**Background**

Packing stations lift sacks and cartons by hand all day, and the operators' backs suffer. The stations need a hand-guided pneumatic balancer: a column-mounted load-handling arm with a vacuum head that carries the weight while the operator steers. The floor may not be drilled and the roof carries nothing. There is works air but no electrical supply.

**Goals**

- Carry 25 kg at 4.0 m from the column, and work in to 1,250 mm.
- Grip loads with a flat top of 420 x 250 mm or more, at heights from 100 to 1,450 mm.
- Lift at 0.5 m/s.
- Offer 540 N for load and head together, for heavier heads later.
- Sweep up to 300 degrees round the column. The user can limit the sweep, and its stops take 350 N m.
- Turn the load 150 degrees either way.
- Stay where it is left when empty and parked.
- Carry a spare hand frame for wide loads.

**Constraints**

- Base within 1.7 x 1.7 m. The whole machine weighs under 1,000 kg, for the site's truck.
- Resist tipping at least 1.5 times over with 25 kg at full reach.
- The moving arm stays between 1,950 and 2,900 mm above the floor, apart from whatever reaches down to the load.
- Air: 5 to 7 bar, 300 l/min, through a G1/2 connection.
- If the air fails, the load is landed within 10 s and gripped until then.
- If the load is lost, the head rises by no more than 0.5 m.
- A load can be released only once it stands.
- Indoor use, dry and dusty.
- 60 machines a year, at a middle price.

**Design reasoning**

**1. What 25 kg at 4 m asks of the structure**

I allow 12.5 kg for the hanging head, so the ropes carry 37.5 kg, or 368 N. With about 30 kg of outer arm and 88 kg of first link, the column's tilt is (37.5 x 4.0 + 30 x 3.15 + 88 x 0.7) x 9.81 = 3.0 kN m. The elbow carries about 0.95 kN m. With the arm folded square, that moment twists the first link.

**2. A level jib with hanging ropes**

A rigid lifting arm must move its tip through 1,350 mm, but the free band overhead is only 950 mm high. It would dip into the headroom. A straight boom with a trolley sweeps its full 4 m even for near loads. I choose a jib that folds in plan, with links of 2,200 and 1,800 mm. Folded 150 degrees, it works in to 1,105 mm.

**3. Folding must not lift the load**

- Ropes led 50 mm beside the elbow's axis would be drawn by 131 mm over 150 degrees. They would also turn the arm with 368 x 0.05 = 18 N m.
- So both ropes run down the hollow elbow pin, through a 22 mm bore, from a sheave above to one below.
- They start 14 mm apart. At 150 degrees their centres pass at 14 x cos 75 = 3.6 mm, just clear for 3 mm rope, which sets the fold limit.
- Each rope breaks at 5.3 kN, so one alone holds the 368 N fourteen times over.

**4. 1,600 mm of lift inside the first link**

- Four falls turn a 400 mm stroke into 1,600 mm. Two falls need 800 mm, and the yoke would then reach 1,958 mm from the column, past the link's end plate at 1,940.
- The cylinder pulls on its rod side: 100 mm bore, 25 mm rod, 7,363 mm². With 25 kg it needs 368 x 4 / 7,363 = 0.20 N/mm², or 2.0 bar. A 63 mm bore would need 5.6 bar, more than the lowest supply.
- Barrel, caps, piston and yoke are 6061-T6. The PA6 sheaves run on 6202 bearings.

**5. Standing without floor bolts**

- The ballast is a steel slab, 1,340 x 1,340 x 40 mm: 561 kg. It stands on four levelling screws, 630 mm from the axis each way. Its corners are rounded to 80 mm and reach 914 mm from the axis. At 1,250 mm the suction head clears them by 145 mm, but folded in to 1,105 mm its end touches them: 1,105 - 191 = 914 mm. The fold must stop at 149 degrees, which gives 31 mm more. The handlebar reaches further in: with the lip at its lowest, 60 mm, the grips hang at about 160 mm and can strike the slab, whose top is at 170 mm. With the lip at 100 mm they pass about 30 mm above it. That can crush fingers, so the bar must droop by 25 degrees instead of its present 45, which leaves about 33 mm even at the lowest.
- About 700 kg of base and column resists with 700 x 9.81 x 0.630 = 4.3 kN m. Jib, head and load tip with about 2.05 kN m.
- The column is S235 tube, 160 x 8 mm. Its 22 MPa of bending reverses with every slew, so the gussets' weld ends feel a range of 44 MPa.

**6. Turning, stopping and parking**

- A 65 mm C45 spindle turns in two tapered roller bearings 140 mm apart, so each takes about 21 kN. Air rises through its bore.
- Two split collars each hold a 20 mm rod that a peg on the head meets. At 350 N m the peg pushes with 1,560 N at 225 mm, which bends the rod to 250 MPa at the collar. It is quenched and tempered 42CrMo4, which yields at 750 MPa.
- Springs clamp a disc brake with 1,200 N: 2 x 0.4 x 1,200 x 0.182 = 175 N m, or 44 N at full reach. Air releases it at 4 bar.

**7. Thin boxes for links**

- The first link is 130 mm square S355 tube with a 3 mm wall. It just takes the 120 mm cylinder caps, and carries about 46 MPa in front of the head.
- It ends in a fork of two 15 mm lugs, closed by two ribs. The elbow turns on a sealed double-row tapered bearing.
- The outer arm is folded 3 mm sheet: a closed S355 root, then an S235 boom that is open below for the valves.

**8. A head that hangs level and turns**

- The two ropes end on a rocker. A fork under it carries the stem in two 6202 bearings, and a floating stop ring allows 180 degrees each way.
- A 1.5 kg counterweight balances the handlebar and controls.
- The foam skirt encloses about 0.052 m². At 0.2 bar of vacuum it holds 1,050 N against 245 N of load.

**9. Air that fails toward the floor**

- Loss of air applies the brake, shuts the cylinder's stop valve and opens a lowering valve. The full cylinder holds 2.95 litres at 3 bar absolute, or 8.8 litres of free air. At 80 l/min that takes 6.6 s.
- A 7 litre receiver behind a non-return valve feeds the ejector meanwhile.
- Release is possible only under 0.9 bar in the cylinder.
- Four tubes run clipped outside the link, away from the ropes, and loop under the elbow. Spiral hoses follow the head.

**10. Making 60 a year**

This volume suits profiles and bar work with little tooling.

- Plates and sheet parts: laser-cut, folded where needed, and mostly welded. The ballast slab is plasma-cut.
- Column and link tubes: sawn and drilled. Handle tubes: sawn or bent.
- Pins, axles, caps and sheaves: turned.
- Elbow fork and knuckle: bored after their own welding, before they join the long links.
- Swivel housing: both bearing seats ground in one holding after welding.
- Sheave guard: sintered PA12, which needs no mould.
- Skirt: the one moulded piece, in a two-part mould that opens at its widest line.
- Bought: bearings, seals, ropes, valves, hoses, brake cylinder and the certified receiver.

**Assembly**

1. Level the base and bolt on the column.
2. Build the swivel on the bench, bolt it on, then add disc, collars, head and caliper.
3. Drop in the fixed sheave, slide the cylinder in from the link's rear, and hang the link in the head.
4. Add the receiver and service unit.
5. Slide the arm between the lugs, drop in the pin and tighten its nut. Add the friction springs and the sheaves above and below the pin.
6. Reeve the ropes, level the rocker, connect the tubes and fit the covers.
7. Set both balances and the elbow friction, then test overload, release and air loss.

**Service**

- The head's back plate comes off, and the cylinder slides out.
- A 50 mm hole over the yoke shows the ropes and lets new ones in.
- The bearing preload is set through a plugged hole in the column.

**Check against the brief**

- 25 kg at 4.0 m, in to 1,250 mm: met; 4,000 and 1,136 mm, with the fold stopped at 149 degrees.
- Load top 420 x 250 mm: met; the skirt is 382 x 222 mm.
- Heights 100 to 1,450 mm: met; the lip travels from 60 to 1,660 mm.
- 0.5 m/s on 300 l/min: met by calculation; 170 l/min for lifting and 100 for the ejector. With 540 N lifting takes 217, and the receiver makes up the 17 that are short.
- 540 N: not shown. Without friction the cylinder gives 540 N at 2.9 bar, and the regulators end at 3.0 bar, or 552 N; at 2.5 bar they would stop at 460 N. With the levelling screws at 555 mm the tipping margin would then fall to about 1.4. At 630 mm it is 4.3 kN m against 2.7, or 1.6 times. Only 12 N are left for the friction of the seals and of seven sheaves on each rope. It has to be measured, and the regulators' end raised to suit; 3.3 bar would bring the tipping margin to 1.5.
- Sweep and stops: met; 346 degrees at most, set in 30 degree steps, and 350 N m by calculation.
- Load turning: met; 180 degrees each way.
- Staying put: to be tested. The elbow has no brake, only 6 N m of friction, so 3.3 N at the tip moves it. The empty arm weighs on the elbow with 500 N m, so 6 N m hold it on a lean of up to 0.7 degrees. The jib's sag has to be worked out against that; if it is more, the elbow needs a brake.
- Spare hand frame: met; it lies loose on the base, and fits the handlebar's clamps on the deck. For that its tie stands 50 mm in front of the bar, as behind the bar it would foul them. The frame is 2 kg heavier than the handlebar, so I estimate that it leans the empty head 9 degrees toward the operator, who levels it with some 12 N. A heavier counterweight to go with the frame has yet to be sized.
- Base: met; 1,460 x 1,490 mm over the floor pads.
- Mass: met; about 880 kg, estimated.
- Tipping: met by estimate, 2.1 times. At the relief valve's 3.8 bar only about 1.4 remains.
- Height band: met; about 2,170 to 2,577 mm.
- Air failure: landing met by calculation, in 6.6 s, or 8.7 with 540 N; the grip during it is to be tested.
- Lost load: to be tested; I estimate a rise of up to 0.45 m.
- Release only when standing: missed for light loads. 0.9 bar balances 16.9 kg, so a load under about 4 kg can be let go in the air. The interlock must switch at 0.5 bar, which balances 9.4 kg, less than the bare head, and the release lever must first vent the cylinder below that, slowly, as the pressure also dips when a hanging load drops fast. The empty head alone keeps 0.7 bar in the cylinder, so the new setting without the venting would bar every release: the valve and throttle for it have to be worked out first. Friction could mimic a standing load, so this has to be tested.
- Air connection G1/2 and no electricity: met. Working on 5 bar: met by calculation; the brake's 1,200 N springs release at 4 bar, which leaves 1 bar for losses on the way. Springs of 1,500 N would need the full 5 bar, and any pressure lost would leave the brake dragging.
- Dust: to be tested; the elbow's bearing is sealed and the ejector has a filter.
- Middle price: not costed.

The model that follows doesn't yet have the fold stop at 149 degrees, the flatter handlebar, or the new interlock setting and venting. They hold up its release to the shop.

design.py (build123d, millimetres) builds the pieces and their assembly, and ends with product, the parts list, where each made piece names the folder of its shop programs. Its other words: bodies: what moves as one, the first standing still; joins: how the copies of a body hold; joints: a tree, each at 0 in the pose drawn; stops: copies that meet at the end of a range; couples: gears, screws, belts and cables; followers: pushed along until they touch; cables: drawn only; order: each copy with the way it comes from, and how far; show: about six seconds of the product at work; pushed: stays until it is moved on; carries: the load of its use; yearly: how many are made in a year; spec: the ratings, loads, sizes and flows of such a product; drives: what moves each axis; tools: tool points with their payload. Part 1 of 5:

FILE: design.py
"""Column-mounted pneumatic twin-rope balancer, 25 kg at 4 m, with a vacuum head."""

import math

from build123d import *


LINK_L, ARM_L = 2200, 1800  # column to elbow, elbow to ropes
SLEW, FOLD = 93.5, -136.5  # first link from +x, outer arm from the first link
FOLD_MAX = 150  # each way
PAD_TURN, HANDLE_TURN = -5, 22
FALLS, STROKE = 4, 400  # 1600 of lift

# Threads: coarse pitches, clearance holes, and ISO 228 pipe threads
G1_8, G1_4, G3_8, G1_2 = 9.73, 13.16, 16.66, 20.96
PITCH = {4: 0.7, 5: 0.8, 6: 1, 8: 1.25, 10: 1.5, 12: 1.75, 16: 2, 20: 2.5, 30: 1.5, 65: 2, G1_8: 0.907, G1_4: 1.337, G3_8: 1.337, G1_2: 1.814}
TAP_DRILL = {4: 3.3, 5: 4.2, 6: 5, 8: 6.8, 10: 8.5, 12: 10.2, 16: 14, 20: 17.5, G1_8: 8.8, G1_4: 11.8, G3_8: 15.5, G1_2: 19.5}
CLEAR = {4: 4.5, 5: 5.5, 6: 6.6, 8: 9, 10: 11, 12: 13.5, 16: 17.5, 20: 21}
SUNK_D = {8: 17.9, 10: 22.4, 16: 33.6}  # ISO 10642 heads
WASHER = {10: (10.5, 20, 2), 20: (21, 37, 3)}  # ISO 7089
BONDED_SEAL = {5: (5.7, 9, 1), 12: (12.7, 18, 1.5)}
WELD_NUT = {5: (9, 4), 6: (10, 5)}  # DIN 929: across flats, height
CLINCH = {5: (6.4, 8.7, 2), 6: (8.7, 11, 4), 8: (10.5, 12.7, 5.5)}  # shank, body, height
LEAD = 0.5  # lead-in chamfer
CUP_FIT, SHEAVE_FIT, BUSH_FIT = 0.05, 0.08, 0.06  # interference of bearings and bushes
CONE_PLAY = 0.02  # g6: the load stands still on the cones, so they slide on by hand

# Base
BASE_W, BASE_R, SLAB_T, SLAB_Z = 1340, 80, 40, 130  # the folded-in suction head clears the round corners; the handlebar's grips can strike them in the lowest 10 mm of lift
BASE_Z = SLAB_Z + SLAB_T
CHANNEL_H, CHANNEL_W, CHANNEL_T, CHANNEL_L, CHANNEL_X = 100, 50, 6, 1180, 615
JACK_AT, JACK_L = 630, 150  # M20 levelling screws
FLOOR_PAD_L, FLOOR_PAD_W, FLOOR_PAD_T, FLOOR_PAD_R, FLOOR_PAD_Y = 1460, 460, 5, 40, 515  # each carries two feet
FOOT_D, FOOT_H, FOOT_SOCKET = 90, 15, 8

# Column
PLINTH_W, PLINTH_T, PLINTH_BOLT = 600, 15, 255
COLUMN_D, COLUMN_Z, COLUMN_TOP = 160, BASE_Z + PLINTH_T, 2150
COLUMN_WALL = 8  # the bending at the gussets' tips reverses with every slew
GUSSET_T, GUSSET_H, GUSSET_TOP, GUSSET_TOE, GUSSET_HEEL, GUSSET_GAP, GUSSET_R = 10, 280, 135, 285, 145, 100, 70
FLANGE_D, FLANGE_PCD, FLANGE_BOLTS, COLUMN_FLANGE_T, SWIVEL_FLANGE_T = 235, 205, 8, 15, 20
COLUMN_L = COLUMN_TOP - COLUMN_FLANGE_T - COLUMN_Z
INLET_Z, BOSS_D, BOSS_L, BOSS_HOLE, BOSS_SPIGOT = 1870, 32, 16, 25, 3
NUT_HOLE_D = 25  # the slewing bearings are set through it, with the jib on

# Column swivel
NECK_D, NECK_BORE, NECK_Z, NECK_L, NECK_PLAY = 120, 90, 2116, 174, 0.4
MAIN_BEARING = (65, 100, 23, 17.5)  # 32013 X: bore, outside, width, cup width
LIP_SEAL = (80, 100, 10)  # DIN 3760
UPPER_SEAT = MAIN_BEARING[2] + LIP_SEAL[2] + 1
SPINDLE_THREAD, SPINDLE_RELIEF, SPINDLE_TAIL, SPINDLE_WELL, PORT_THREAD = 14, 4, 15, (32, 14), 13
UNION_STEM, UNION_SLEEVE, UNION_HEX = (14, 16), (26, 30), (22, 8)  # rotary air union
NIPPLE_Z = 2185
SPINDLE_FLANGE_D, SPINDLE_FLANGE_T, SPINDLE_PCD, SPINDLE_SCREWS, PILOT_D, PILOT_H = 116, 12, 96, 8, 50, 5
LOCKNUT_D, LOCKNUT_H = 85, 14  # KMK 13
DISC_D, DISC_T, DISC_Z = 410, 8, 2288
KEY_HOLE_D, KEY_HOLE_TURN = 16, 150  # a key reaches the cylinder's rear screws through the disc
DISC_FLANGE_D, DISC_FLANGE_T, DISC_PCD, DISC_SCREWS = 180, 11, 156, 6
COLLAR_D, COLLAR_T, COLLAR_GAP, COLLAR_EAR, COLLAR_EAR_T, COLLAR_BOLT, COLLAR_BOSS, COLLAR_BOSS_W = 144, 25, 2, 95, 12, 82, 100, 48
COLLAR_SEAT, COLLAR_PLAY = 117, 0.4  # a shallow groove keeps each collar
STOPS = ((2238, 234), (2197, 24))  # height and bearing of the upper and lower stop
INDEX_HOLES, INDEX_HOLE, INDEX_TURN = 12, (9, 6.5), 150
INDEX_L, INDEX_DOG = 25, (8.5, 6)  # ISO 4028 M12
STOP_ROD_D, STOP_ROD_L = 20, 198
STOP_SOCKET_D, STOP_ROD_SEAT, STOP_SCREW_AT = 20.1, 38, 85
PEG_D, PEG_L, PEG_AT, PEG_THREAD, PEG_TOP = 18, 108, 225, 24, (30, 36)
PEG_SLEEVE_D, PEG_SLEEVE_FIT = 34, 0.5  # sleeve, rod and jib take up 15 J together

# Head
LINK_Z, LINK_W, LINK_WALL, LINK_R = 2318, 130, 3, 6
HEAD_T, HEAD_BACK, HEAD_FRONT, CHEEK_T = 15, -135, 115, 10
HEAD_Z = LINK_Z - HEAD_T
SHIM_T = 1  # chosen at assembly from 0.5, 1 and 1.5
LINK_OUTSIDE = LINK_W + 2 * CHEEK_T
HEAD_INSIDE = LINK_OUTSIDE + 2 * SHIM_T
HEAD_W = HEAD_INSIDE + 2 * CHEEK_T
EAR, EAR_R, LINK_EAR_R = (-122, 180), 30, 26
CHEEK_WAIST, CHEEK_NOSE, CHEEK_CHIN = (5, 152), (140, 148), 80
FRONT_BOLTS = ((95, 35), (95, 100))
HOSE_EXIT, HOSE_EXIT_D, SLEEVE_D = (5, 62), 25, 30
BACK_T, BACK_H, NOTCH_W, NOTCH_Z, NOTCH_R = 8, 118, 124, 72, 35
BACK_SCREWS = (25, 85)  # the back comes off, and the cylinder slides out
WING_W, CALIPER_WING = 50, 130
CALIPER_X, CALIPER_W, BRAKE_Y, BRAKE_PAD_D, BRAKE_PAD_T, BRAKE_GAP = -50, 80, 175, 40, 6, 2
CALIPER_IN, CALIPER_JAW, CALIPER_THROAT, CALIPER_OUT, CALIPER_LIP, CALIPER_TOP, CALIPER_BOLT = 100, 145, 212, 235, 12, 21, (28, 115)
SHOULDER_D, SHOULDER_L, SHOULDER_HOLE = 10, 50, 10.2  # the caliper floats on two greased ISO 7379 screws
CALIPER_HEEL, CALIPER_HEEL_H = 127, SHOULDER_L - 2 * BRAKE_GAP  # a tall heel behind the brake cylinder guides it on them
BRAKE_W, BRAKE_H, BRAKE_CAP_T, BRAKE_BARREL_D, BRAKE_BOLTS = 78, 48, 11, 76, 60
BRAKE_ROD_D, BRAKE_ROD_HOLE, BRAKE_FORCE = 20, 20.5, 1200  # springs apply it: 175 N m, or 44 N at full reach

# First link
LINK_BACK, NOSE_X, NOSE_END, NOSE_DROP, END_T = -120, 1550, 1940, 60, 10
LUG_X = NOSE_END + END_T
LINK_TOP = LINK_Z + LINK_W
LINK_INSIDE = LINK_W - 2 * LINK_WALL
DOUBLER_FRONT, DOUBLER_EDGE, DOUBLER_WAIST = 130, 8, -20
HATCH_X, HATCH_L, HATCH_W, HATCH_END_R, HATCH_LAP, HATCH_T = 1695, 170, 84, 25, 18, 3  # the hand hole is oval, as the nose carries the folded arm's torque past it
SIGHT_D = 50  # over the yoke's sheaves, for looking at the ropes and drawing new ones in
GROMMET_LIP, GROMMET_WALL = 2, 1.5
CLIP_ROOM, CLIP_SCREW, LANES = (30, 12), 25, (-9, 1, 8, 12)  # supply, lift, brake and set-down tubes side by side
TOP_CLIP, WALL_CLIPS, NOSE_CLIPS = (400, -44), ((1200, 2425), (1450, 2425)), ((1740, 2425, 0), (1865, 2320, 90))  # outside, away from the ropes
ROPE_NOTCH_W, ROPE_NOTCH_H = 36, 26
LUG_T, LUG_W, LUG_R, UPPER_LUG_Z, LOWER_LUG_Z = 15, 110, 48, 2360, 2273
RIB_T, RIB_ROOT, RIB_TIP = 5, 47, 75
HOOD_TOP, HOOD_LIP, HOOD_FRONT, HOOD_R, HOOD_T, HOOD_SCREWS, SHEAVE_CHEEK_END = 2449, 2396, 5, 3, 2, (-220, -80), -16  # the hood keeps slack ropes on the upper sheave
BUFFER_D, BUFFER_H, BUFFER_X, BUFFER_Z = 25, 30, 1920, 2370

# Lift cylinder and reeving
BORE, BARREL_D, ROD_D = 100, 110, 25
CAP_W, CAP_BAR, TIE_AT, CAP_FOOT = 120, 160, 45, 25
REAR_CAP_X, REAR_CAP_T, REAR_SPIGOT, FRONT_CAP_T, FRONT_SPIGOT, SPIGOT_PLAY = 130, 20, 8, 40, 12, 0.08
O_RING, O_GROOVE = (95, 3), (95.2, 4)
GLAND_D, BUSH_L, ROD_SEAL_L, AIR_WAY_AT, AIR_WAY_D, PORT_DEPTH = 35, 20, 7, 38, 10, 30
SIDE_PORTS, SIDE_WAY_D, SIDE_THREAD, SIDE_HOLE = {"Interlock valve": 26, "Relief valve": 0, "Lowering valve": -26}, 5, 10, 18  # heights in the front cap
SIDE_NUT = 14  # the side valves' hexagons stand out of the link for a spanner
RUPTURE_H, OVERSPEED_H = 30, 35
WORK_BAR, RELIEF_BAR, LANDED_BAR = 3.0, 3.8, 0.9  # where the regulators end, the relief valve opens, and the interlock allows release
PISTON_D, PISTON_L, ROD_RECESS, CUSHION_D, CUSHION_BORE, CUSHION_T = 99.4, 36, 5, 60, 32, 4
WEAR_GROOVE, SEAL_GROOVE = (97, 6, 10), (88, 22, 8)  # diameter, from, width
HEAD_POCKET = (20, 13)  # for an M12 socket head
BARREL_L = REAR_SPIGOT + STROKE + PISTON_L + 2 * CUSHION_T + FRONT_SPIGOT
BARREL_X = REAR_CAP_X + REAR_CAP_T
FRONT_CAP_X = BARREL_X + BARREL_L
PISTON_X = FRONT_CAP_X - FRONT_SPIGOT - CUSHION_T - PISTON_L
CYLINDER_Z = LINK_Z + LINK_WALL + CAP_W / 2
TIE_L, TIE_DEPTH, ROD_L, ROD_THREAD = 515, 18, 480, 26
YOKE_X = PISTON_X + PISTON_L - ROD_RECESS + ROD_L
YOKE_H, YOKE_BASE, YOKE_AXLE, YOKE_L, YOKE_CHEEK, YOKE_R, GUIDE_SCREW = 40, 30, 67, 85, 10, 7, 32
GUIDE_T, GUIDE_PLAY, GUIDE_RELIEF = 10, 2, (40, 3)  # it only keeps the yoke from twisting, and clears the tube's tolerance and seam
ROPE_D, SHEAVE_PITCH_R, SHEAVE_D, SHEAVE_W, TIP_SHEAVE_W, GROOVE_AT, GROOVE_R, GROOVE_FLARE = 3, 32, 70, 26, 20, 7, 2, 15
BALL_BEARING = (15, 35, 11)  # 6202
SHEAVE_LIP_D, SHEAVE_GAP, SPACER_PLAY = 30, 38, 0.2
CIRCLIP, CIRCLIP_GROOVE = (30.2, 37, 1.5), 1.6  # DIN 472 35
KEEPER_D, KEEPER_GAP = 10, 1.5  # half a rope from the sheave's rim
KEEPER_AT = (SHEAVE_D + KEEPER_D) / 2 + KEEPER_GAP
AXLE_D, AXLE_HOLE, AXLE_HEAD_D, AXLE_HEAD_T, AXLE_SHORT, AXLE_THREAD, SPACER_D, SPACER_BORE = 14.96, 15.2, 22, 3, 1, 16, 20, 16
KEEP_WASHER, GUIDE_WASHER = (8.4, 23, 4), (6.4, 18, 1.6)  # DIN 6340 M8, ISO 7093 M6
FIXED_SHEAVE_X, ANCHOR, ANCHOR_HOLE = 1650, (1725, 2330), 3.5
FERRULE_D, FERRULE_L = 8, 14

# Air receiver and service unit
TANK_D, TANK_WALL, TANK_L, TANK_X, TANK_Y, TANK_Z = 170, 3, 260, 160, -178, 2433
DISH_H, DISH_CUFF, DISH_KNUCKLE, DISH_FLAT, SEAM_W, SEAM_H = 52, 8, 28, 22, 6, 1
DRAIN_X, SAFETY_TURN = 392, 45
SADDLE_T, SADDLE_W, SADDLE_H, SADDLE_AT, SADDLE_BOLT = 12, 140, 50, (235, 345), 50
SHELF_T, SHELF_Z, SHELF_EDGE, SHELF_OUT = 6, 2326, 25, 255
RATING_L, RATING_ARC, RATING_T, RATING_X, RATING_TURN = 130, 40, 1.5, 270, 45
FILTER_X, FILTER_Y, FILTER_Z, FILTER_W, FILTER_BOLT, FILTER_PAD_T = 655, -112, 2385, 54, 38, 12

# Elbow
ELBOW_BEARING = (35, 68, 48)  # sealed double-row tapered unit, set by its maker
HUB_CLIP = (64.2, 69.8, 1.5)  # snap ring SB 68
HUB_D, RING_D, RING_T = 80, 48, 3
RING_BORE = 35.05  # the press fit closes it to the pin's size
DRAG_D, DRAG_T, DRAG_PLAY, DRAG_RECESS, DRAG_SPIGOT, DRAG_AT = 88, 5, 1, (10.5, 2), 3, 35
DRAG_PIN, DRAG_STEM, DRAG_SCREW_L = (10, 5), (5, 4), 16
DRAG_SPRING, DRAG_SPRING_FREE = (5.2, 10, 4.8), 6  # eight DIN 2093 A 10 press with 270 N; two stacks give 6 N m
HUB_Z = LOWER_LUG_Z + LUG_T + RING_T
HUB_L = UPPER_LUG_Z - DRAG_T - DRAG_PLAY - HUB_Z
PIN_D, PIN_HEAD_D, PIN_THREAD, PIN_PLAY, PIN_BORE, PIN_TAIL, PIN_NUT = 35, 42, 30, 0.04, 22, 10, (45, 9)  # KMK 6
PIN_RELIEF, PIN_SPANNER = (27.7, -1, 2), (4, 16, 8)  # diameter, from, to; diameter, radius, depth
UPPER_SHEAVE_Z, LOWER_SHEAVE_Z, GUIDE_SHEAVE, TIP_SHEAVE_Z = 2412, 2223, (330, 2384), 2506
KNUCKLE_T, KNUCKLE_NECK, KNUCKLE_THROAT, KNUCKLE_BOX, JAW_R, JAW_HEEL = 8, 200, 175, (45, 200), 36, (195, 2228)
KNUCKLE_W = SHEAVE_GAP + 2 * KNUCKLE_T
GUARD_T, GUARD_L, GUARD_TOP, GUARD_SCREWS = 3, 170, 2256, ((95, 2236), (145, 2240))

# Outer arm
ARM_T, ROOT_AT, CLIMB, ROOT_L, ROOT_H, ROOT_W, ROOT_R, ACCESS_D = 3, (200, 2400), 11, 650, 110, 90, 40, 28
RISE, BOOM_L, BOOM_W, BOOM_TIP_H, BEND_R, BULKHEAD_T, BULKHEAD_RIM = 3, 1000, 170, 138, 3, 5, 20
BOOM_H = ROOT_H / math.cos(math.radians(CLIMB - RISE))
BOOM_INSIDE = BOOM_W - 2 * ARM_T
CREASE_Z, CREASE, COVER_T, TIP_SCREWS = 85, 8, 1.5, (144, 56)
BELLY_H, BELLY_BACK, BELLY_KNEE, BELLY_FRONT, BELLY_RAMP, BELLY_LAP, BELLY_SCREWS = 225, 2, 490, 885, 12, 22, (60, 450, 840)
VALVE_PLATE_X, VALVE_PLATE_Z, VALVE_PLATE_T, VALVE_PLATE_H, VALVE_PLATE_SCREWS, VALVE_SCREW_Z = (110, 470), -87, 2, 42, (150, 440), -60
TIP_BAR_Z, TIP_BAR_T, TIP_BAR_W, TIP_BARS, TIP_BAR_SCREW = 2435, 8, 20, (-52, 30), 60
OUTLET_T, OUTLET_X, OUTLET_W, OUTLET_R = 6, (-64, 48), 230, 20
OUTLET_SCREWS = [(x, s * TIP_BAR_SCREW) for x in TIP_BARS for s in (1, -1)]
OUTLET_Z = TIP_BAR_Z - OUTLET_T
ROPE_AT = 50
BUSH_D, BUSH_FLANGE, BUSH_BORE, BUSH_MOUTH, BUSH_TAIL = 18, (22, 4), 12, 16, 4  # the rope runs free of it up to 3 degrees of lead
BUSH_CLIP, BUSH_GROOVE = (17, 22, 1.2), 1.3  # DIN 471 18

# Spiral hoses: tube, coil radius, and (turns, pitch) from the bottom; the run without a pitch takes up the rest
GREEN = (10, 76, ((4, None),))
TWIN = (4, *GREEN[1:])  # bonded along the green one
BLUE = (4, 16, ((28, 7), (27, None), (7, 60)))  # 248 long when closed, in 271 at the top of the lift
GREEN_TAILS, BLUE_TAILS = (66, 66), (37, 45)  # from the outlet plate, and from the rocker
SOCKET_DEPTH = 8
UNIONS = {4: (12, 14, 12, 18, 4), 10: (20, 24, 16, 26, 6)}  # by tube: thread of 1 mm pitch, across flats, head, shank, lock nut
HOSES = {"supply": (10, (-28, -67), (0, -77)), "balance": (4, (0, -22), (19, -52)), "brake": (4, (0, 22), (-19, 52)), "set-down": (4, (-28, -40), (-19, -52))}  # tube, and place on outlet plate and rocker

# Rocker and tool swivel
ROCKER_Z, ROCKER_T, ROCKER_L, ROCKER_W, ROCKER_WAIST, ROCKER_LUG_T, ROCKER_LUG_R, PIVOT_DROP = 470, 6, 190, 60, 30, 12, 15, 20
PIVOT_Z = ROCKER_Z - PIVOT_DROP
PIVOT_D, PIVOT_HOLE, PIVOT_HEAD, CLIP = 9.97, 10, (16, 3), (8, 16, 1)  # DIN 6799 8
CLIP_PLAY = 0.3
EYE_D, EYE_WIRE, EYE_RISE, EYE_SHANK = 14, 6, 20, 30  # M6 eye bolts, whose nuts level the rocker
THIMBLE_R, THIMBLE_L, THIMBLE_W, THIMBLE_T, ROPE_GRIPS, ROPE_TAIL = 8, 22, 5, 1, (36, 56), 70  # heights from the thimble's centre
EYE_Z = ROCKER_Z + ROCKER_T + EYE_RISE
THIMBLE_Z = EYE_Z + math.sqrt(EYE_D**2 - THIMBLE_W**2) / 2 + THIMBLE_R - THIMBLE_T
FORK_D, FORK_L, FORK_EYE, FORK_SLOT, FORK_SLOT_W, FORK_BORE, FORK_LIP = 55, 80, 13, 30, 12.4, 26, 5
FORK_Z = PIVOT_Z + FORK_EYE - FORK_L
SWIVEL_Z = FORK_Z + FORK_LIP
STEM_D, STEM_FOOT_D, STEM_SHOULDER, STEM_THREAD = 30, 35, (20, 12), 20
STEM_WASHER = (13, 20, 2)  # ISO 7092 M12: it covers the face of the bearing's inner ring
SWIVEL_MAX, STOP_RING_FREE = 180, 20  # the stem's pin runs free in the stop ring, then takes it along to the fork's pin
STOP_RING_D, STOP_RING_T, STOP_RING_LUG, STOP_RING_PLAY = 38, 6, 26, 0.4
STEM_PIN, FORK_PIN, FORK_PIN_AT = (4, 16, 8), (5, 16, 10), 22.5  # ISO 2338: diameter, length, depth
STOP_RING_Z = SWIVEL_Z - STEM_SHOULDER[1]
TOOL_W, TOOL_T, TOOL_BOLTS = 85, 10, 60

# Suction head
PAD_Z, PAD_L, PAD_W, PAD_TOP_T, PAD_WALL_T, PAD_WALL_H = 60, 360, 200, 4, 3, 53
SKIRT_H, SKIRT_BULGE, SKIRT_RIM, SKIRT_LIP, RIM_T, RIM_W = 35, 11, 4, 14, 3, 27
PAD_WALL_Z = PAD_Z + SKIRT_H + RIM_T
PAD_TOP = PAD_WALL_Z + PAD_WALL_H + PAD_TOP_T
GRID_L, GRID_W, GRID_T, GRID_Z, GRID_HOLE, GRID_PITCH = 280, 120, 3, 71, 14, (31, 20)  # the load comes to rest on it with the skirt a third squeezed
PAD_RIB_L, PAD_RIB_AT, PAD_RIB_WINDOW = 240, 35, 44
BRIDGE_L, BRIDGE_W, BRIDGE_H, BRIDGE_WALL = 150, 100, 70, 5
TOOL_Z = PAD_TOP + BRIDGE_H
PAD_UNIT_X, COCK_AT = 122, (40, 122)
VACUUM_PORT, PORT_RING, PORT_GROOVE, COCK_HOLE, COCK_ORIFICE = 16, (20, 2), (25.4, 1.6), 10, 0.8

# Handlebar and controls
DECK_Z, DECK_T, DECK_W, DECK_FRONT, DECK_BACK, DECK_R = 253, 8, 360, -165, 85, 15
DECK_LOBE, DECK_SCREWS = (-120, 10), (70, 160)
WEIGHT_AT, WEIGHT_L, WEIGHT_W, WEIGHT_T, WEIGHT_BOLT = (27, 172), 130, 60, 25, 45  # it brings the head's centre of gravity under the stem
DECK_TOP = DECK_Z + DECK_T
DECK_COLLAR_D, DECK_COLLAR_H = 50, 25
BAR_D, BAR_WALL, BAR_R, BAR_Y, BAR_STRAIGHT, BAR_BEND, BAR_LEG, BAR_DROOP = 25, 2, 50, -132, 250, 55, 165, 45
GRIP_D, GRIP_BORE, GRIP_L, LONG_GRIP_L, GRIP_END = 32, 24.2, 145, 210, 4
CLAMP_L, CLAMP_H, CLAMP_T, CLAMP_GAP, CLAMP_BOLT, CLAMP_X = 58, 24, 20, 2, 21, (-105, -5)
BAR_Z = DECK_TOP + CLAMP_H + CLAMP_GAP / 2
BOX_W, BOX_H, BOX_D, BOX_T, BOX_AT, BOX_SCREWS = 80, 100, 60, 2, (-135, -95), ((-20, 34), (20, 34))
REGULATOR_Z, REGULATOR_Y, REGULATOR_W, REGULATOR_NECK, PANEL_NUT_D, KNOB_L = (28, 72), 34, 40, 30, 38, 55

# Spare handle frame, lying on the base
SPARE_AT, SPARE_STRAIGHT, SPARE_BEND, SPARE_LEG = (262, 25), 650, 80, 215
SPARE_SPAN, SPARE_STUB, SPARE_TAIL, SPARE_TIE, SPARE_SPLAY = 450, 300, 70, -50, 10  # the tie stands in front of the bar, clear of the deck's clamps

# Bought valves, as envelopes of their kind: length, width, height, pilot cap, and push-in ports (x, y, z, way, tube)
RIGHT, LEFT, AWAY, NEAR, UP, DOWN = (1, 0, 0), (-1, 0, 0), (0, 1, 0), (0, -1, 0), (0, 0, 1), (0, 0, -1)
PORT_L, VALVE_EDGE = 10, 9
VALVES = {
    "Manifold": (40, 50, 70, None, [(-20, 0, 22, LEFT, 10), (20, 12, 18, RIGHT, 10), (20, -12, 42, RIGHT, 10)]),
    "Amplifier": (60, 60, 60, (56, 35), [(-30, 14, 42, LEFT, 10), (-30, -14, 22, LEFT, 10), (30, 0, 20, RIGHT, 4)]),
    "Speed limiter": (50, 30, 40, (22, 20), [(25, 0, 22, RIGHT, 10), (-25, 0, 22, LEFT, 10)]),
    "Brake relay": (70, 44, 27, None, [(10, -22, 14, NEAR, 6), (-35, 0, 14, LEFT, 6), (35, -12, 14, RIGHT, 4), (35, 12, 14, RIGHT, 4), (10, 22, 14, AWAY, 4), (-10, 22, 14, AWAY, 4)]),
    "Hand valve": (80, 64, 56, (34, 22), [(-40, 18, 36, LEFT, 10), (-40, -22, 14, LEFT, 6), (-40, -22, 40, LEFT, 4), (-28, 16, 56, UP, 10), (10, 32, 20, AWAY, 4), (-40, -4, 14, LEFT, 6),
                                          (-25, 32, 44, AWAY, 4), (28, 32, 20, AWAY, 4), (-25, 32, 14, AWAY, 4)]),
    "Selector": (70, 30, 44, (24, 14), [(-35, 0, 12, LEFT, 4), (-35, 0, 32, LEFT, 4), (35, 0, 30, RIGHT, 4), (35, 0, 12, RIGHT, 4)]),
    "Brake switch": (36, 26, 48, (22, 14), [(18, 0, 40, RIGHT, 4), (0, 13, 30, AWAY, 4)]),
    "Ejector": (76, 56, 62, (36, 30), [(38, 0, 30, RIGHT, 10), (-15, 28, 14, AWAY, 4)]),
    "Release valve": (76, 60, 46, (40, 16), [(0, 30, 34, AWAY, 4), (-20, 30, 34, AWAY, 4), (15, 30, 14, AWAY, 4)]),
}
RELAY_AT = (500, 15)
BELLY_VALVES = {"Manifold": (170, -50), "Amplifier": (370, 5), "Speed limiter": (170, 19)}
DECK_VALVES = {"Hand valve": (130, -40), "Selector": (-30, 60), "Brake switch": (20, -72)}
PAD_VALVES = {"Ejector": (PAD_UNIT_X, 0), "Release valve": (-PAD_UNIT_X, 0)}


def sin(degrees):
    return math.sin(math.radians(degrees))


def cos(degrees):
    return math.cos(math.radians(degrees))


def tan(degrees):
    return math.tan(math.radians(degrees))


def polar(radius, degrees):
    return radius * cos(degrees), radius * sin(degrees)


def circle_of(diameter, count, start=0):
    return [polar(diameter / 2, start + 360 * k / count) for k in range(count)]


def corners(x, y):
    return [(sx * x, sy * y) for sx in (1, -1) for sy in (1, -1)]


def tangent(point, centre, radius, side):
    """Where a line from point touches the circle; side 1 passes it on the left."""
    dx, dy = point[0] - centre[0], point[1] - centre[1]
    x, y = polar(radius, math.degrees(math.atan2(dy, dx) - side * math.acos(radius / math.hypot(dx, dy))))
    return centre[0] + x, centre[1] + y


def toward(point, way):
    """A place at point whose z runs along way."""
    return Plane(origin=point, z_dir=way).location


def upright(x, y, z):
    """A place for a plate that stands along x, its thickness toward -y."""
    return Pos(x, y, z) * Plane.XZ.location


def across(x, y, z):
    """A place for a plate that stands across x, its thickness toward +x."""
    return Pos(x, y, z) * Plane.YZ.location


def at(place, x=0, y=0, z=0):
    return tuple((place * Pos(x, y, z)).position)


def radial(radius, degrees, z):
    """A place on a cylinder about z, looking outward."""
    return toward((*polar(radius, degrees), z), (*polar(1, degrees), 0))


def on_far_wall(x, z, turn=0):
    """A place on the first link's far side; its x runs with the tubes."""
    return Pos(x, LINK_W / 2, z) * Rot(-90, 0, 0) * Rot(0, 0, turn)


def way(place, direction):
    return tuple((Vector(at(place, *direction)) - place.position).normalized())


# Frames: the jib's and the gripper's keep z = 0 at the floor; ROOT and BOOM lie along the top of the outer arm.
HEAD = Rot(0, 0, SLEW)
ARM = HEAD * Pos(LINK_L, 0, 0) * Rot(0, 0, FOLD)
IN_ROOT = Pos(ROOT_AT[0], 0, ROOT_AT[1]) * Rot(0, -CLIMB, 0)
IN_BOOM = IN_ROOT * Pos(ROOT_L, 0, 0) * Rot(0, CLIMB - RISE, 0) * Pos(BULKHEAD_T, 0, 0)
ROOT, BOOM, HOOK = ARM * IN_ROOT, ARM * IN_BOOM, ARM * Pos(ARM_L, 0, 0)
PAD, HANDLE = Pos(HOOK.position) * Rot(0, 0, PAD_TURN), Pos(HOOK.position) * Rot(0, 0, HANDLE_TURN)
TAPER = math.degrees(math.atan((BOOM_W - ROOT_W) / 2 / ROOT_L))
NOSE_SLOPE = math.degrees(math.atan(NOSE_DROP / (NOSE_END - NOSE_X)))
TIP_AXLE = at(IN_BOOM.inverse(), ARM_L - SHEAVE_PITCH_R, 0, TIP_SHEAVE_Z)[::2]
PLINTH_BOLTS = corners(PLINTH_BOLT, PLINTH_BOLT) + circle_of(2 * PLINTH_BOLT, 4)
FLANGE_HOLES = circle_of(FLANGE_PCD, FLANGE_BOLTS, 180 / FLANGE_BOLTS)
HATCH_SIDE_R = ((HATCH_L / 2 - HATCH_END_R)**2 + (HATCH_W / 2)**2 - HATCH_END_R**2) / (HATCH_W - 2 * HATCH_END_R)
HATCH_SCREWS = [(HATCH_X + x, y) for x, y in corners((HATCH_L + HATCH_LAP) / 2, HATCH_W / 2)]
NUT_HOLE = toward((0, COLUMN_D / 2, NECK_Z - LOCKNUT_H / 2), AWAY)
NIPPLE = toward((0, NECK_D / 2, NIPPLE_Z), AWAY)
SIDE_WAYS = [(math.sqrt(AIR_WAY_AT**2 - z**2), z) for z in SIDE_PORTS.values()]


def outline(*points):
    """A face through corners (x, y), or (x, y, radius) where one is rounded."""
    face = Face(Wire.make_polygon([p[:2] for p in points]))
    for x, y, radius in (p for p in points if len(p) == 3):
        face = face.fillet_2d(radius, [face.vertices().sort_by_distance((x, y, 0))[0]])
    return face if face.normal_at().Z > 0 else -face


def half_section(*points):
    """The face to revolve about z, through corners (radius, z)."""
    return Plane.XZ * outline(*points)


def sleeve(bore, outside, length, inner=0.0, outer=0.0):
    """The half section of a ring on z = 0, with chamfers in its bore and on its rim."""
    r, big = bore / 2, outside / 2
    points = [(r, inner), (r + inner, 0), (big - outer, 0), (big, outer), (big, length - outer), (big - outer, length), (r + inner, length), (r, length - inner)]
    return half_section(*dict.fromkeys(points))


def folded(thickness, radius, *points):
    """The section of a bent sheet whose outside runs anticlockwise through the points."""
    line = Wire.make_polygon(points, close=False)
    line = line.fillet_2d(radius + thickness, [line.vertices().sort_by_distance((*p, 0))[0] for p in points[1:-1]])
    return Face(line.offset_2d(thickness, side=Side.LEFT, closed=True))


def drill(places, diameter, depth, point=False):
    """Holes that go in against each place's z; a blind one ends in the drill's point."""
    tip = depth + diameter / 2 * tan(31) * point
    with Locations(*places):
        add(Solid.revolve(half_section((0, 0), (diameter / 2, 0), (diameter / 2, -depth), (0, -tip)), 360, Axis.Z), mode=Mode.SUBTRACT)


def tap(places, size, depth):
    """Blind tapped holes, drilled three pitches deeper than the thread."""
    drill(places, size, depth)
    drill(places, TAP_DRILL[size], depth + math.ceil(3 * PITCH[size]), point=True)


def holes(points, diameter):
    with Locations(*points):
        Circle(diameter / 2, mode=Mode.SUBTRACT)


def countersink(points, z, size):
    with Locations(*[(x, y, z) for x, y in points]):
        CounterSinkHole(CLEAR[size] / 2, SUNK_D[size] / 2, counter_sink_angle=90)


# Base and column


def make_slab():
    with BuildPart() as slab:
        with BuildSketch():
            RectangleRounded(BASE_W, BASE_W, BASE_R)
            holes(corners(JACK_AT, JACK_AT), 20)
        extrude(amount=SLAB_T)
        tap([Pos(x, y, SLAB_T) for x, y in PLINTH_BOLTS], 16, 27)
    return slab.part


def make_channel():
    with BuildPart() as channel:
        with BuildSketch():
            Rectangle(CHANNEL_H, CHANNEL_W, align=(Align.CENTER, Align.MIN))
            with Locations((0, CHANNEL_T)):
                Rectangle(CHANNEL_H - 2 * CHANNEL_T, CHANNEL_W, align=(Align.CENTER, Align.MIN), mode=Mode.SUBTRACT)
        extrude(amount=CHANNEL_L / 2, both=True)
    return channel.part


def make_channel_rib():
    with BuildPart() as rib:
        with BuildSketch():
            Rectangle(CHANNEL_H - 2 * CHANNEL_T, CHANNEL_W - CHANNEL_T, align=(Align.CENTER, Align.MIN))
        extrude(amount=CHANNEL_T)
    return rib.part


def make_floor_pad():
    with BuildPart() as pad:
        with BuildSketch():
            RectangleRounded(FLOOR_PAD_L, FLOOR_PAD_W, FLOOR_PAD_R)
        extrude(amount=FLOOR_PAD_T)
    return pad.part


def make_foot():
    r, socket = FOOT_D / 2, CLEAR[20] / 2
    with BuildPart() as foot:
        revolve(half_section((0, 0), (r, 0), (r, FOOT_H / 2), (r - FOOT_H, FOOT_H), (socket, FOOT_H), (socket, FOOT_H - FOOT_SOCKET), (0, FOOT_H - FOOT_SOCKET)))
    return foot.part


def make_foot_plate():
    with BuildPart() as plate:
        with BuildSketch():
            RectangleRounded(PLINTH_W, PLINTH_W, 5)
            Circle(COLUMN_D / 4, mode=Mode.SUBTRACT)  # vent
        extrude(amount=PLINTH_T)
        countersink(PLINTH_BOLTS, PLINTH_T, 16)
    return plate.part


def make_column():
    with BuildPart() as column:
        revolve(sleeve(COLUMN_D - 2 * COLUMN_WALL, COLUMN_D, COLUMN_L))
        drill([toward((-COLUMN_D / 2, 0, INLET_Z - COLUMN_Z), LEFT)], BOSS_HOLE, 2 * COLUMN_WALL)
        drill([Pos(0, 0, -COLUMN_Z) * NUT_HOLE], NUT_HOLE_D, 2 * COLUMN_WALL)
    return column.part


def make_inlet_boss():
    bore, r, spigot = G1_2 / 2, BOSS_D / 2, BOSS_HOLE / 2 - 0.1  # ISO 228 G1/2
    with BuildPart() as boss:
        revolve(half_section((bore, -BOSS_SPIGOT), (spigot, -BOSS_SPIGOT), (spigot, 0), (r, 0), (r, BOSS_L - 1), (r - 1, BOSS_L), (bore, BOSS_L)))
    return boss.part


def make_gusset():
    r = COLUMN_D / 2
    with BuildPart() as gusset:
        extrude(outline((r, GUSSET_GAP), (GUSSET_HEEL, 0), (GUSSET_TOE, 0), (GUSSET_TOP, GUSSET_H, GUSSET_R), (r, GUSSET_H)), GUSSET_T)
    return gusset.part


def make_flange(outside, thickness, bolts, hole):
    with BuildPart() as flange:
        with BuildSketch():
            Circle(outside / 2)
            Circle((NECK_D + NECK_PLAY) / 2, mode=Mode.SUBTRACT)
            holes(bolts, hole)
        extrude(amount=thickness)
    return flange.part


def make_column_flange():
    return make_flange(FLANGE_D, COLUMN_FLANGE_T, FLANGE_HOLES, CLEAR[12])


# Column swivel


def make_swivel_flange():
    return make_flange(FLANGE_D, SWIVEL_FLANGE_T, FLANGE_HOLES, CLEAR[12])


def make_disc_flange():
    return make_flange(DISC_FLANGE_D, DISC_FLANGE_T, circle_of(DISC_PCD, DISC_SCREWS), 8)


def make_swivel_housing():
    r, seat, bore, lower, upper = NECK_D / 2, (MAIN_BEARING[1] - CUP_FIT) / 2, NECK_BORE / 2, MAIN_BEARING[2], NECK_L - UPPER_SEAT  # P7 seats for 32013 X
    with BuildPart() as housing:
        revolve(half_section(
            (seat + 1, 0), (r - 1, 0), (r, 1), (r, NECK_L - 1), (r - 1, NECK_L), (seat + 1, NECK_L), (seat, NECK_L - 1), (seat, upper), (bore, upper), (bore, lower), (seat, lower), (seat, 1)))
        for z, bearing in STOPS:
            revolve(Pos(0, 0, z - NECK_Z) * sleeve(COLLAR_SEAT, NECK_D, COLLAR_T + COLLAR_PLAY), mode=Mode.SUBTRACT)
            drill([radial(COLLAR_SEAT / 2, bearing + 360 * k / INDEX_HOLES, z + COLLAR_T / 2 - NECK_Z) for k in range(INDEX_HOLES)], *INDEX_HOLE, point=True)
        drill([Pos(0, 0, -NECK_Z) * NIPPLE], 6, r - bore + 1)
    return housing.part


def make_spindle():
    """z = 0 is the face that carries the head. The air rises through its bore."""
    bore, seat, seal, rim, pilot = TAP_DRILL[G3_8] / 2, MAIN_BEARING[0] / 2, LIP_SEAL[0] / 2, SPINDLE_FLANGE_D / 2, PILOT_D / 2 - 0.05
    end, shoulder = NECK_Z - SPINDLE_TAIL - HEAD_Z, NECK_Z + NECK_L - LIP_SEAL[2] - 1 - HEAD_Z
    relief, journal = end + SPINDLE_THREAD, seat - CONE_PLAY / 2
    with BuildPart() as spindle:
        revolve(half_section(
            (bore, end), (seat - 1.5, end), (seat, end + 1.5), (seat, relief), (seat - 1.5, relief), (seat - 1.5, relief + SPINDLE_RELIEF), (journal, relief + SPINDLE_RELIEF),
            (journal, shoulder - 3), (seat - LEAD, shoulder - 3), (seat - LEAD, shoulder), (seal - 1, shoulder), (seal, shoulder + 2), (seal, -SPINDLE_FLANGE_T), (rim, -SPINDLE_FLANGE_T), (rim, 0),
            (pilot, 0), (pilot, PILOT_H - 1), (pilot - 1, PILOT_H), (bore, PILOT_H)))
        drill([Pos(0, 0, PILOT_H)], *SPINDLE_WELL)
        drill([Pos(0, 0, PILOT_H - SPINDLE_WELL[1]), toward((0, 0, end), DOWN)], G3_8, PORT_THREAD)  # ISO 228 G3/8
        drill([Pos(p) for p in circle_of(SPINDLE_PCD, SPINDLE_SCREWS)], 10, SPINDLE_FLANGE_T)
    return spindle.part


def make_brake_disc():
    with BuildPart() as disc:
        revolve(sleeve(NECK_D + NECK_PLAY, DISC_D, DISC_T))
        countersink(circle_of(DISC_PCD, DISC_SCREWS), DISC_T, 8)
        drill([Pos(*polar(math.hypot(REAR_CAP_X + REAR_CAP_T / 2, CAP_FOOT), KEY_HOLE_TURN), DISC_T)], KEY_HOLE_D, DISC_T)
    return disc.part


def make_stop_collar():
    """One half: a plain ear, a tapped ear, a socket with a set screw for the rod, and a thread for the index screw."""
    ear = COLLAR_GAP / 2 + COLLAR_EAR_T
    with BuildPart() as collar:
        with BuildSketch():
            Circle(COLLAR_D / 2)
            Rectangle(2 * COLLAR_EAR, 2 * ear)
            Rectangle(COLLAR_BOSS_W, COLLAR_BOSS, align=(Align.CENTER, Align.MIN))
            Circle(COLLAR_SEAT / 2 + 0.05, mode=Mode.SUBTRACT)
        extrude(amount=COLLAR_T)
        split(bisect_by=Plane.XZ.offset(-COLLAR_GAP / 2), keep=Keep.BOTTOM)
        drill([toward((COLLAR_BOLT, ear, COLLAR_T / 2), AWAY)], CLEAR[8], ear)
        drill([toward((-COLLAR_BOLT, ear, COLLAR_T / 2), AWAY)], 8, ear)
        drill([toward((0, COLLAR_BOSS, COLLAR_T / 2), AWAY)], STOP_SOCKET_D, COLLAR_BOSS - COLLAR_SEAT / 4)
        drill([toward((COLLAR_BOSS_W / 2, STOP_SCREW_AT, COLLAR_T / 2), RIGHT)], 6, COLLAR_BOSS_W / 2)
        drill([radial(COLLAR_D / 2, INDEX_TURN, COLLAR_T / 2)], 12, COLLAR_D / 4)
    return collar.part


def make_stop_rod():
    """z = 0 is the end in the collar."""
    with BuildPart() as rod:
        revolve(sleeve(0, STOP_ROD_D, STOP_ROD_L, outer=1.5))
    return rod.part


def make_stop_peg():
    r, top, shoulder = PEG_D / 2, PEG_TOP[0] / 2, PEG_L - PEG_TOP[1]
    with BuildPart() as peg:
        revolve(half_section((0, 0), (r - 1, 0), (r, 1), (r, shoulder - 1), (r + 1, shoulder), (top, shoulder), (top, PEG_L), (0, PEG_L)))
        tap([Pos(0, 0, PEG_L)], 12, PEG_THREAD)
    return peg.part


# Head


def make_head_plate():
    with BuildPart() as plate:
        with BuildSketch():
            with Locations(((HEAD_BACK + HEAD_FRONT) / 2, 0)):
                Rectangle(HEAD_FRONT - HEAD_BACK, HEAD_W)
            Rectangle(WING_W, PEG_AT, align=(Align.CENTER, Align.MIN))
            with Locations((0, PEG_AT)):
                Circle(WING_W / 2)
            with Locations((CALIPER_X, 0)):
                Rectangle(CALIPER_W, CALIPER_WING, align=(Align.CENTER, Align.MAX))
            Circle(PILOT_D / 2 + 0.1, mode=Mode.SUBTRACT)
            holes([(0, PEG_AT)], CLEAR[12])
            holes([(CALIPER_X + s * CALIPER_BOLT[0], -CALIPER_BOLT[1]) for s in (1, -1)], 8)
        extrude(amount=HEAD_T)
        countersink(circle_of(SPINDLE_PCD, SPINDLE_SCREWS), HEAD_T, 10)
    return plate.part


def make_head_cheek():
    heel = (HEAD_BACK, 0)
    with BuildPart() as cheek:
        with BuildSketch():
            add(outline(heel, (HEAD_FRONT, 0), (CHEEK_NOSE[0], CHEEK_CHIN), (*CHEEK_NOSE, 10), (*CHEEK_WAIST, 60), tangent(CHEEK_WAIST, EAR, EAR_R, -1), EAR, tangent(heel, EAR, EAR_R, 1)))
            with Locations(EAR):
                Circle(EAR_R)
            holes([EAR], CLEAR[20])
            holes(FRONT_BOLTS, CLEAR[10])
            holes([HOSE_EXIT], SLEEVE_D)
        extrude(amount=CHEEK_T)
    return cheek.part


def back_screws():
    return [(s * (LINK_OUTSIDE - CHEEK_T) / 2, z) for s in (1, -1) for z in BACK_SCREWS]


def make_head_back():
    half, notch = HEAD_INSIDE / 2 - 0.5, NOTCH_W / 2
    with BuildPart() as back:
        extrude(outline((-half, 1, 6), (half, 1, 6), (half, BACK_H), (notch, BACK_H), (notch / 2, NOTCH_Z, NOTCH_R), (-notch / 2, NOTCH_Z, NOTCH_R), (-notch, BACK_H), (-half, BACK_H)), BACK_T)
        drill([Pos(y, z, BACK_T) for y, z in back_screws()], CLEAR[5], BACK_T)
    return back.part


def make_caliper():
    """x runs toward the column; y = 0 is the top of the head plate."""
    lower = DISC_Z - BRAKE_GAP - BRAKE_PAD_T - LINK_Z
    upper = DISC_Z + DISC_T + BRAKE_GAP + BRAKE_PAD_T + 1.5 - LINK_Z
    with BuildPart() as caliper:
        extrude(outline(
            (-CALIPER_IN, 0), (-CALIPER_IN, CALIPER_HEEL_H), (-CALIPER_HEEL, CALIPER_HEEL_H), (-CALIPER_HEEL, CALIPER_TOP, 8),
            (-CALIPER_OUT, CALIPER_TOP, 5), (-CALIPER_OUT, lower - CALIPER_LIP, 5), (-CALIPER_JAW, lower - CALIPER_LIP), (-CALIPER_JAW, lower),
            (-CALIPER_THROAT, lower, 8), (-CALIPER_THROAT, upper, 8), (-CALIPER_JAW, upper), (-CALIPER_JAW, 0, 8)), CALIPER_W / 2, both=True)
        drill([toward((-CALIPER_BOLT[1], CALIPER_HEEL_H, s * CALIPER_BOLT[0]), AWAY) for s in (1, -1)], SHOULDER_HOLE, CALIPER_HEEL_H)
        drill([toward((-BRAKE_Y, CALIPER_TOP, 0), AWAY)], BRAKE_ROD_HOLE, CALIPER_TOP - upper)
        tap([toward((x - BRAKE_Y, CALIPER_TOP, z), AWAY) for x, z in corners(BRAKE_BOLTS / 2, BRAKE_BOLTS / 2)], 6, 15)
    return caliper.part


# First link


def make_link_tube():
    """z runs along the link from the column's axis; y = 0 is its middle."""
    half = LINK_W / 2
    with BuildPart() as tube:
        with BuildSketch(Plane.XY.offset(LINK_BACK)):
            RectangleRounded(LINK_W, LINK_W, LINK_R)
            RectangleRounded(LINK_INSIDE, LINK_INSIDE, LINK_R - LINK_WALL, mode=Mode.SUBTRACT)
        extrude(amount=NOSE_X - LINK_BACK)
        drill([toward((0, -half, 0), NEAR), toward((-half, HOSE_EXIT[1] - half, HOSE_EXIT[0]), LEFT)], HOSE_EXIT_D, LINK_WALL)
        drill([toward((s * half, z - half, x), (s, 0, 0)) for s in (1, -1) for x, z in FRONT_BOLTS], CLEAR[10], LINK_WALL)
        drill([toward((y, half, x), AWAY) for x, y in [(TOP_CLIP[0], TOP_CLIP[1] + CLIP_SCREW), *valve_holes({"Brake relay": RELAY_AT})]], 5, LINK_WALL)
        drill([toward((half, z - CLIP_SCREW - LINK_Z - half, x), RIGHT) for x, z in WALL_CLIPS], 5, LINK_WALL)
        drill([toward((half, CYLINDER_Z + z - LINK_Z - half, FRONT_CAP_X + FRONT_CAP_T / 2), RIGHT) for z in SIDE_PORTS.values()], SIDE_HOLE, LINK_WALL)
        drill([toward((0, half, YOKE_X + YOKE_AXLE), AWAY)], SIGHT_D, LINK_WALL)
        drill([toward((s * CAP_FOOT, -half, x), NEAR) for s in (1, -1) for x in (REAR_CAP_X + REAR_CAP_T / 2, FRONT_CAP_X + FRONT_CAP_T / 2)], CLEAR[8], LINK_WALL)
        drill([toward((0, half, FRONT_CAP_X + FRONT_CAP_T / 2), AWAY)], HOSE_EXIT_D, LINK_WALL)
    return tube.part


def link_cheek_outline(front_hole):
    top = LINK_W - DOUBLER_EDGE
    heel, waist = (LINK_BACK, top), (DOUBLER_WAIST, top)
    with BuildSketch() as cheek:
        add(outline((LINK_BACK, DOUBLER_EDGE), (DOUBLER_FRONT, DOUBLER_EDGE, 10), (DOUBLER_FRONT, top, 10), waist, tangent(waist, EAR, LINK_EAR_R, -1), EAR, tangent(heel, EAR, LINK_EAR_R, 1), heel))
        with Locations(EAR):
            Circle(LINK_EAR_R)
        holes([EAR], CLEAR[20])
        holes(FRONT_BOLTS, front_hole)
        holes([HOSE_EXIT], SLEEVE_D)
    return cheek.sketch


def make_link_cheek():
    with BuildPart() as cheek:
        extrude(link_cheek_outline(10), CHEEK_T)
        tap([toward((LINK_BACK, z, CHEEK_T / 2), LEFT) for z in BACK_SCREWS], 5, 11)
    return cheek.part


def make_cheek_shim():
    with BuildPart() as shim:
        extrude(link_cheek_outline(CLEAR[10]), SHIM_T)
    return shim.part


def nose_floor():
    """A place on the nose's underside, where it leaves the tube."""
    return Pos(NOSE_X, 0, LINK_R - LINK_W) * Rot(0, NOSE_SLOPE, 0) * Pos(0, 0, -LINK_R)


def nose_half():
    """A channel that deepens toward the elbow; z = 0 is its top."""
    half, length, radius = LINK_W / 2, NOSE_END - NOSE_X, LINK_R - LINK_WALL
    with BuildPart() as nose:
        with BuildSketch(Plane.XZ.offset(-half)):
            add(outline((NOSE_X, -LINK_R), (NOSE_X, LINK_R - LINK_W), (NOSE_END, LINK_R - LINK_W - NOSE_DROP), (NOSE_END, -LINK_R)))
            holes([(FIXED_SHEAVE_X, CYLINDER_Z - LINK_TOP), (ANCHOR[0], ANCHOR[1] - LINK_TOP)], AXLE_HOLE)
            holes([(BUFFER_X, BUFFER_Z - LINK_TOP)], CLEAR[6])
        extrude(amount=LINK_WALL)
        extrude(across(NOSE_X, 0, 0) * folded(LINK_WALL, radius, (half, -LINK_R - 1), (half, 0), (0, 0)), length, dir=RIGHT)
        extrude(nose_floor() * across(1, 0, 0) * folded(LINK_WALL, radius, (0, 0), (half, 0), (half, LINK_R + 1)), length / cos(NOSE_SLOPE) - 2, dir=way(nose_floor(), RIGHT))
        with BuildSketch() as hand_hole:
            with Locations((HATCH_X, HATCH_W / 2 - HATCH_SIDE_R)):
                Circle(HATCH_SIDE_R)
            with Locations((HATCH_X, HATCH_SIDE_R - HATCH_W / 2)):
                Circle(HATCH_SIDE_R, mode=Mode.INTERSECT)
            fillet(hand_hole.vertices(), HATCH_END_R)
        extrude(amount=-LINK_WALL, mode=Mode.SUBTRACT)
        drill([Pos(x, y) for x, y in HATCH_SCREWS if y > 0], CLEAR[5], LINK_WALL)
    return nose.part


def make_left_nose_half():
    with BuildPart() as nose:
        add(nose_half())
        drill([Pos(0, 0, -LINK_TOP) * on_far_wall(*clip) * Pos(0, CLIP_SCREW) for clip in NOSE_CLIPS], 5, LINK_WALL)
    return nose.part


def make_right_nose_half():
    with BuildPart() as nose:
        mirror(nose_half(), about=Plane.XZ)
    return nose.part


def make_hatch():
    with BuildPart() as hatch:
        with BuildSketch():
            RectangleRounded(HATCH_L + 2 * HATCH_LAP, HATCH_W + 2 * HATCH_LAP, 8)
            holes([(x - HATCH_X, y) for x, y in HATCH_SCREWS], CLEAR[5])
        extrude(amount=HATCH_T)
    return hatch.part


def make_nose_end():
    bottom = LINK_Z - NOSE_DROP
    with BuildPart() as end:
        with BuildSketch():
            Rectangle(LINK_W, HOOD_TOP - bottom, align=(Align.CENTER, Align.MIN))
            with Locations((0, HOOD_TOP - bottom)):
                RectangleRounded(ROPE_NOTCH_W, 2 * ROPE_NOTCH_H, 5, mode=Mode.SUBTRACT)
        extrude(amount=END_T)
    return end.part


def make_lower_lug():
    root = [(LUG_X - LINK_L, s * LUG_W / 2) for s in (1, -1)]
    with BuildPart() as lug:
        with BuildSketch():
            add(outline(*root, tangent(root[1], (0, 0), LUG_R, -1), tangent(root[0], (0, 0), LUG_R, 1)))
            Circle(LUG_R)
            Circle(PIN_HEAD_D / 2, mode=Mode.SUBTRACT)  # H7
        extrude(amount=LUG_T)
    return lug.part

def make_upper_lug():
    with BuildPart() as lug:
        add(make_lower_lug())
        drill([Pos(0, s * DRAG_AT, LUG_T) for s in (1, -1)], 12, LUG_T)
    return lug.part


def make_fork_rib():
    with BuildPart() as rib:
        with BuildSketch():
            Rectangle(math.hypot(LINK_L - LUG_X - RIB_TIP, RIB_ROOT), UPPER_LUG_Z - LOWER_LUG_Z - LUG_T, align=(Align.MAX, Align.MIN))
        extrude(amount=RIB_T)
    return rib.part


def make_sheave_cheek():
    floor = UPPER_LUG_Z + LUG_T
    height = HOOD_TOP - floor
    with BuildPart() as cheek:
        with BuildSketch():
            add(outline((LUG_X - LINK_L, 0), (SHEAVE_CHEEK_END, 0), (SHEAVE_CHEEK_END, height), (LUG_X - LINK_L, height)))
            holes([(-SHEAVE_PITCH_R, UPPER_SHEAVE_Z - floor)], AXLE_HOLE)
        extrude(amount=KNUCKLE_T)
        tap([toward((x, height, KNUCKLE_T / 2), AWAY) for x in HOOD_SCREWS], 4, 10)
    return cheek.part


def make_sheave_hood():
    """z = 0 is its underside."""
    front = HOOD_FRONT + HOOD_T
    with BuildPart() as hood:
        extrude(Plane.XZ * folded(HOOD_T, HOOD_R, (front, HOOD_LIP - HOOD_TOP), (front, HOOD_T), (LUG_X - LINK_L, HOOD_T)), KNUCKLE_W / 2 + 2, both=True)
        drill([Pos(x, s * (KNUCKLE_W - KNUCKLE_T) / 2, HOOD_T) for x in HOOD_SCREWS for s in (1, -1)], CLEAR[4], HOOD_T)
    return hood.part


# Lift cylinder


def make_barrel():
    r, big = BORE / 2, BARREL_D / 2
    with BuildPart() as barrel:
        revolve(half_section((r, 2), (r + 1, 0), (big, 0), (big, BARREL_L), (r + 1, BARREL_L), (r, BARREL_L - 2)))
    return barrel.part


def make_rear_cap():
    spigot, top = (BORE - SPIGOT_PLAY) / 2, REAR_CAP_T + REAR_SPIGOT
    with BuildPart() as cap:
        revolve(half_section((G1_4 / 2, 0), (CAP_BAR / 2, 0), (CAP_BAR / 2, REAR_CAP_T), (spigot, REAR_CAP_T), (spigot, top - 1), (spigot - 1, top), (G1_4 / 2, top)))
        Box(CAP_W, CAP_W, 2 * top, mode=Mode.INTERSECT)
        drill([Pos(x, y, REAR_CAP_T) for x, y in corners(TIE_AT, TIE_AT)], CLEAR[8], REAR_CAP_T)
        tap([toward((s * CAP_FOOT, -CAP_W / 2, REAR_CAP_T / 2), NEAR) for s in (1, -1)], 8, 16)
    return cap.part
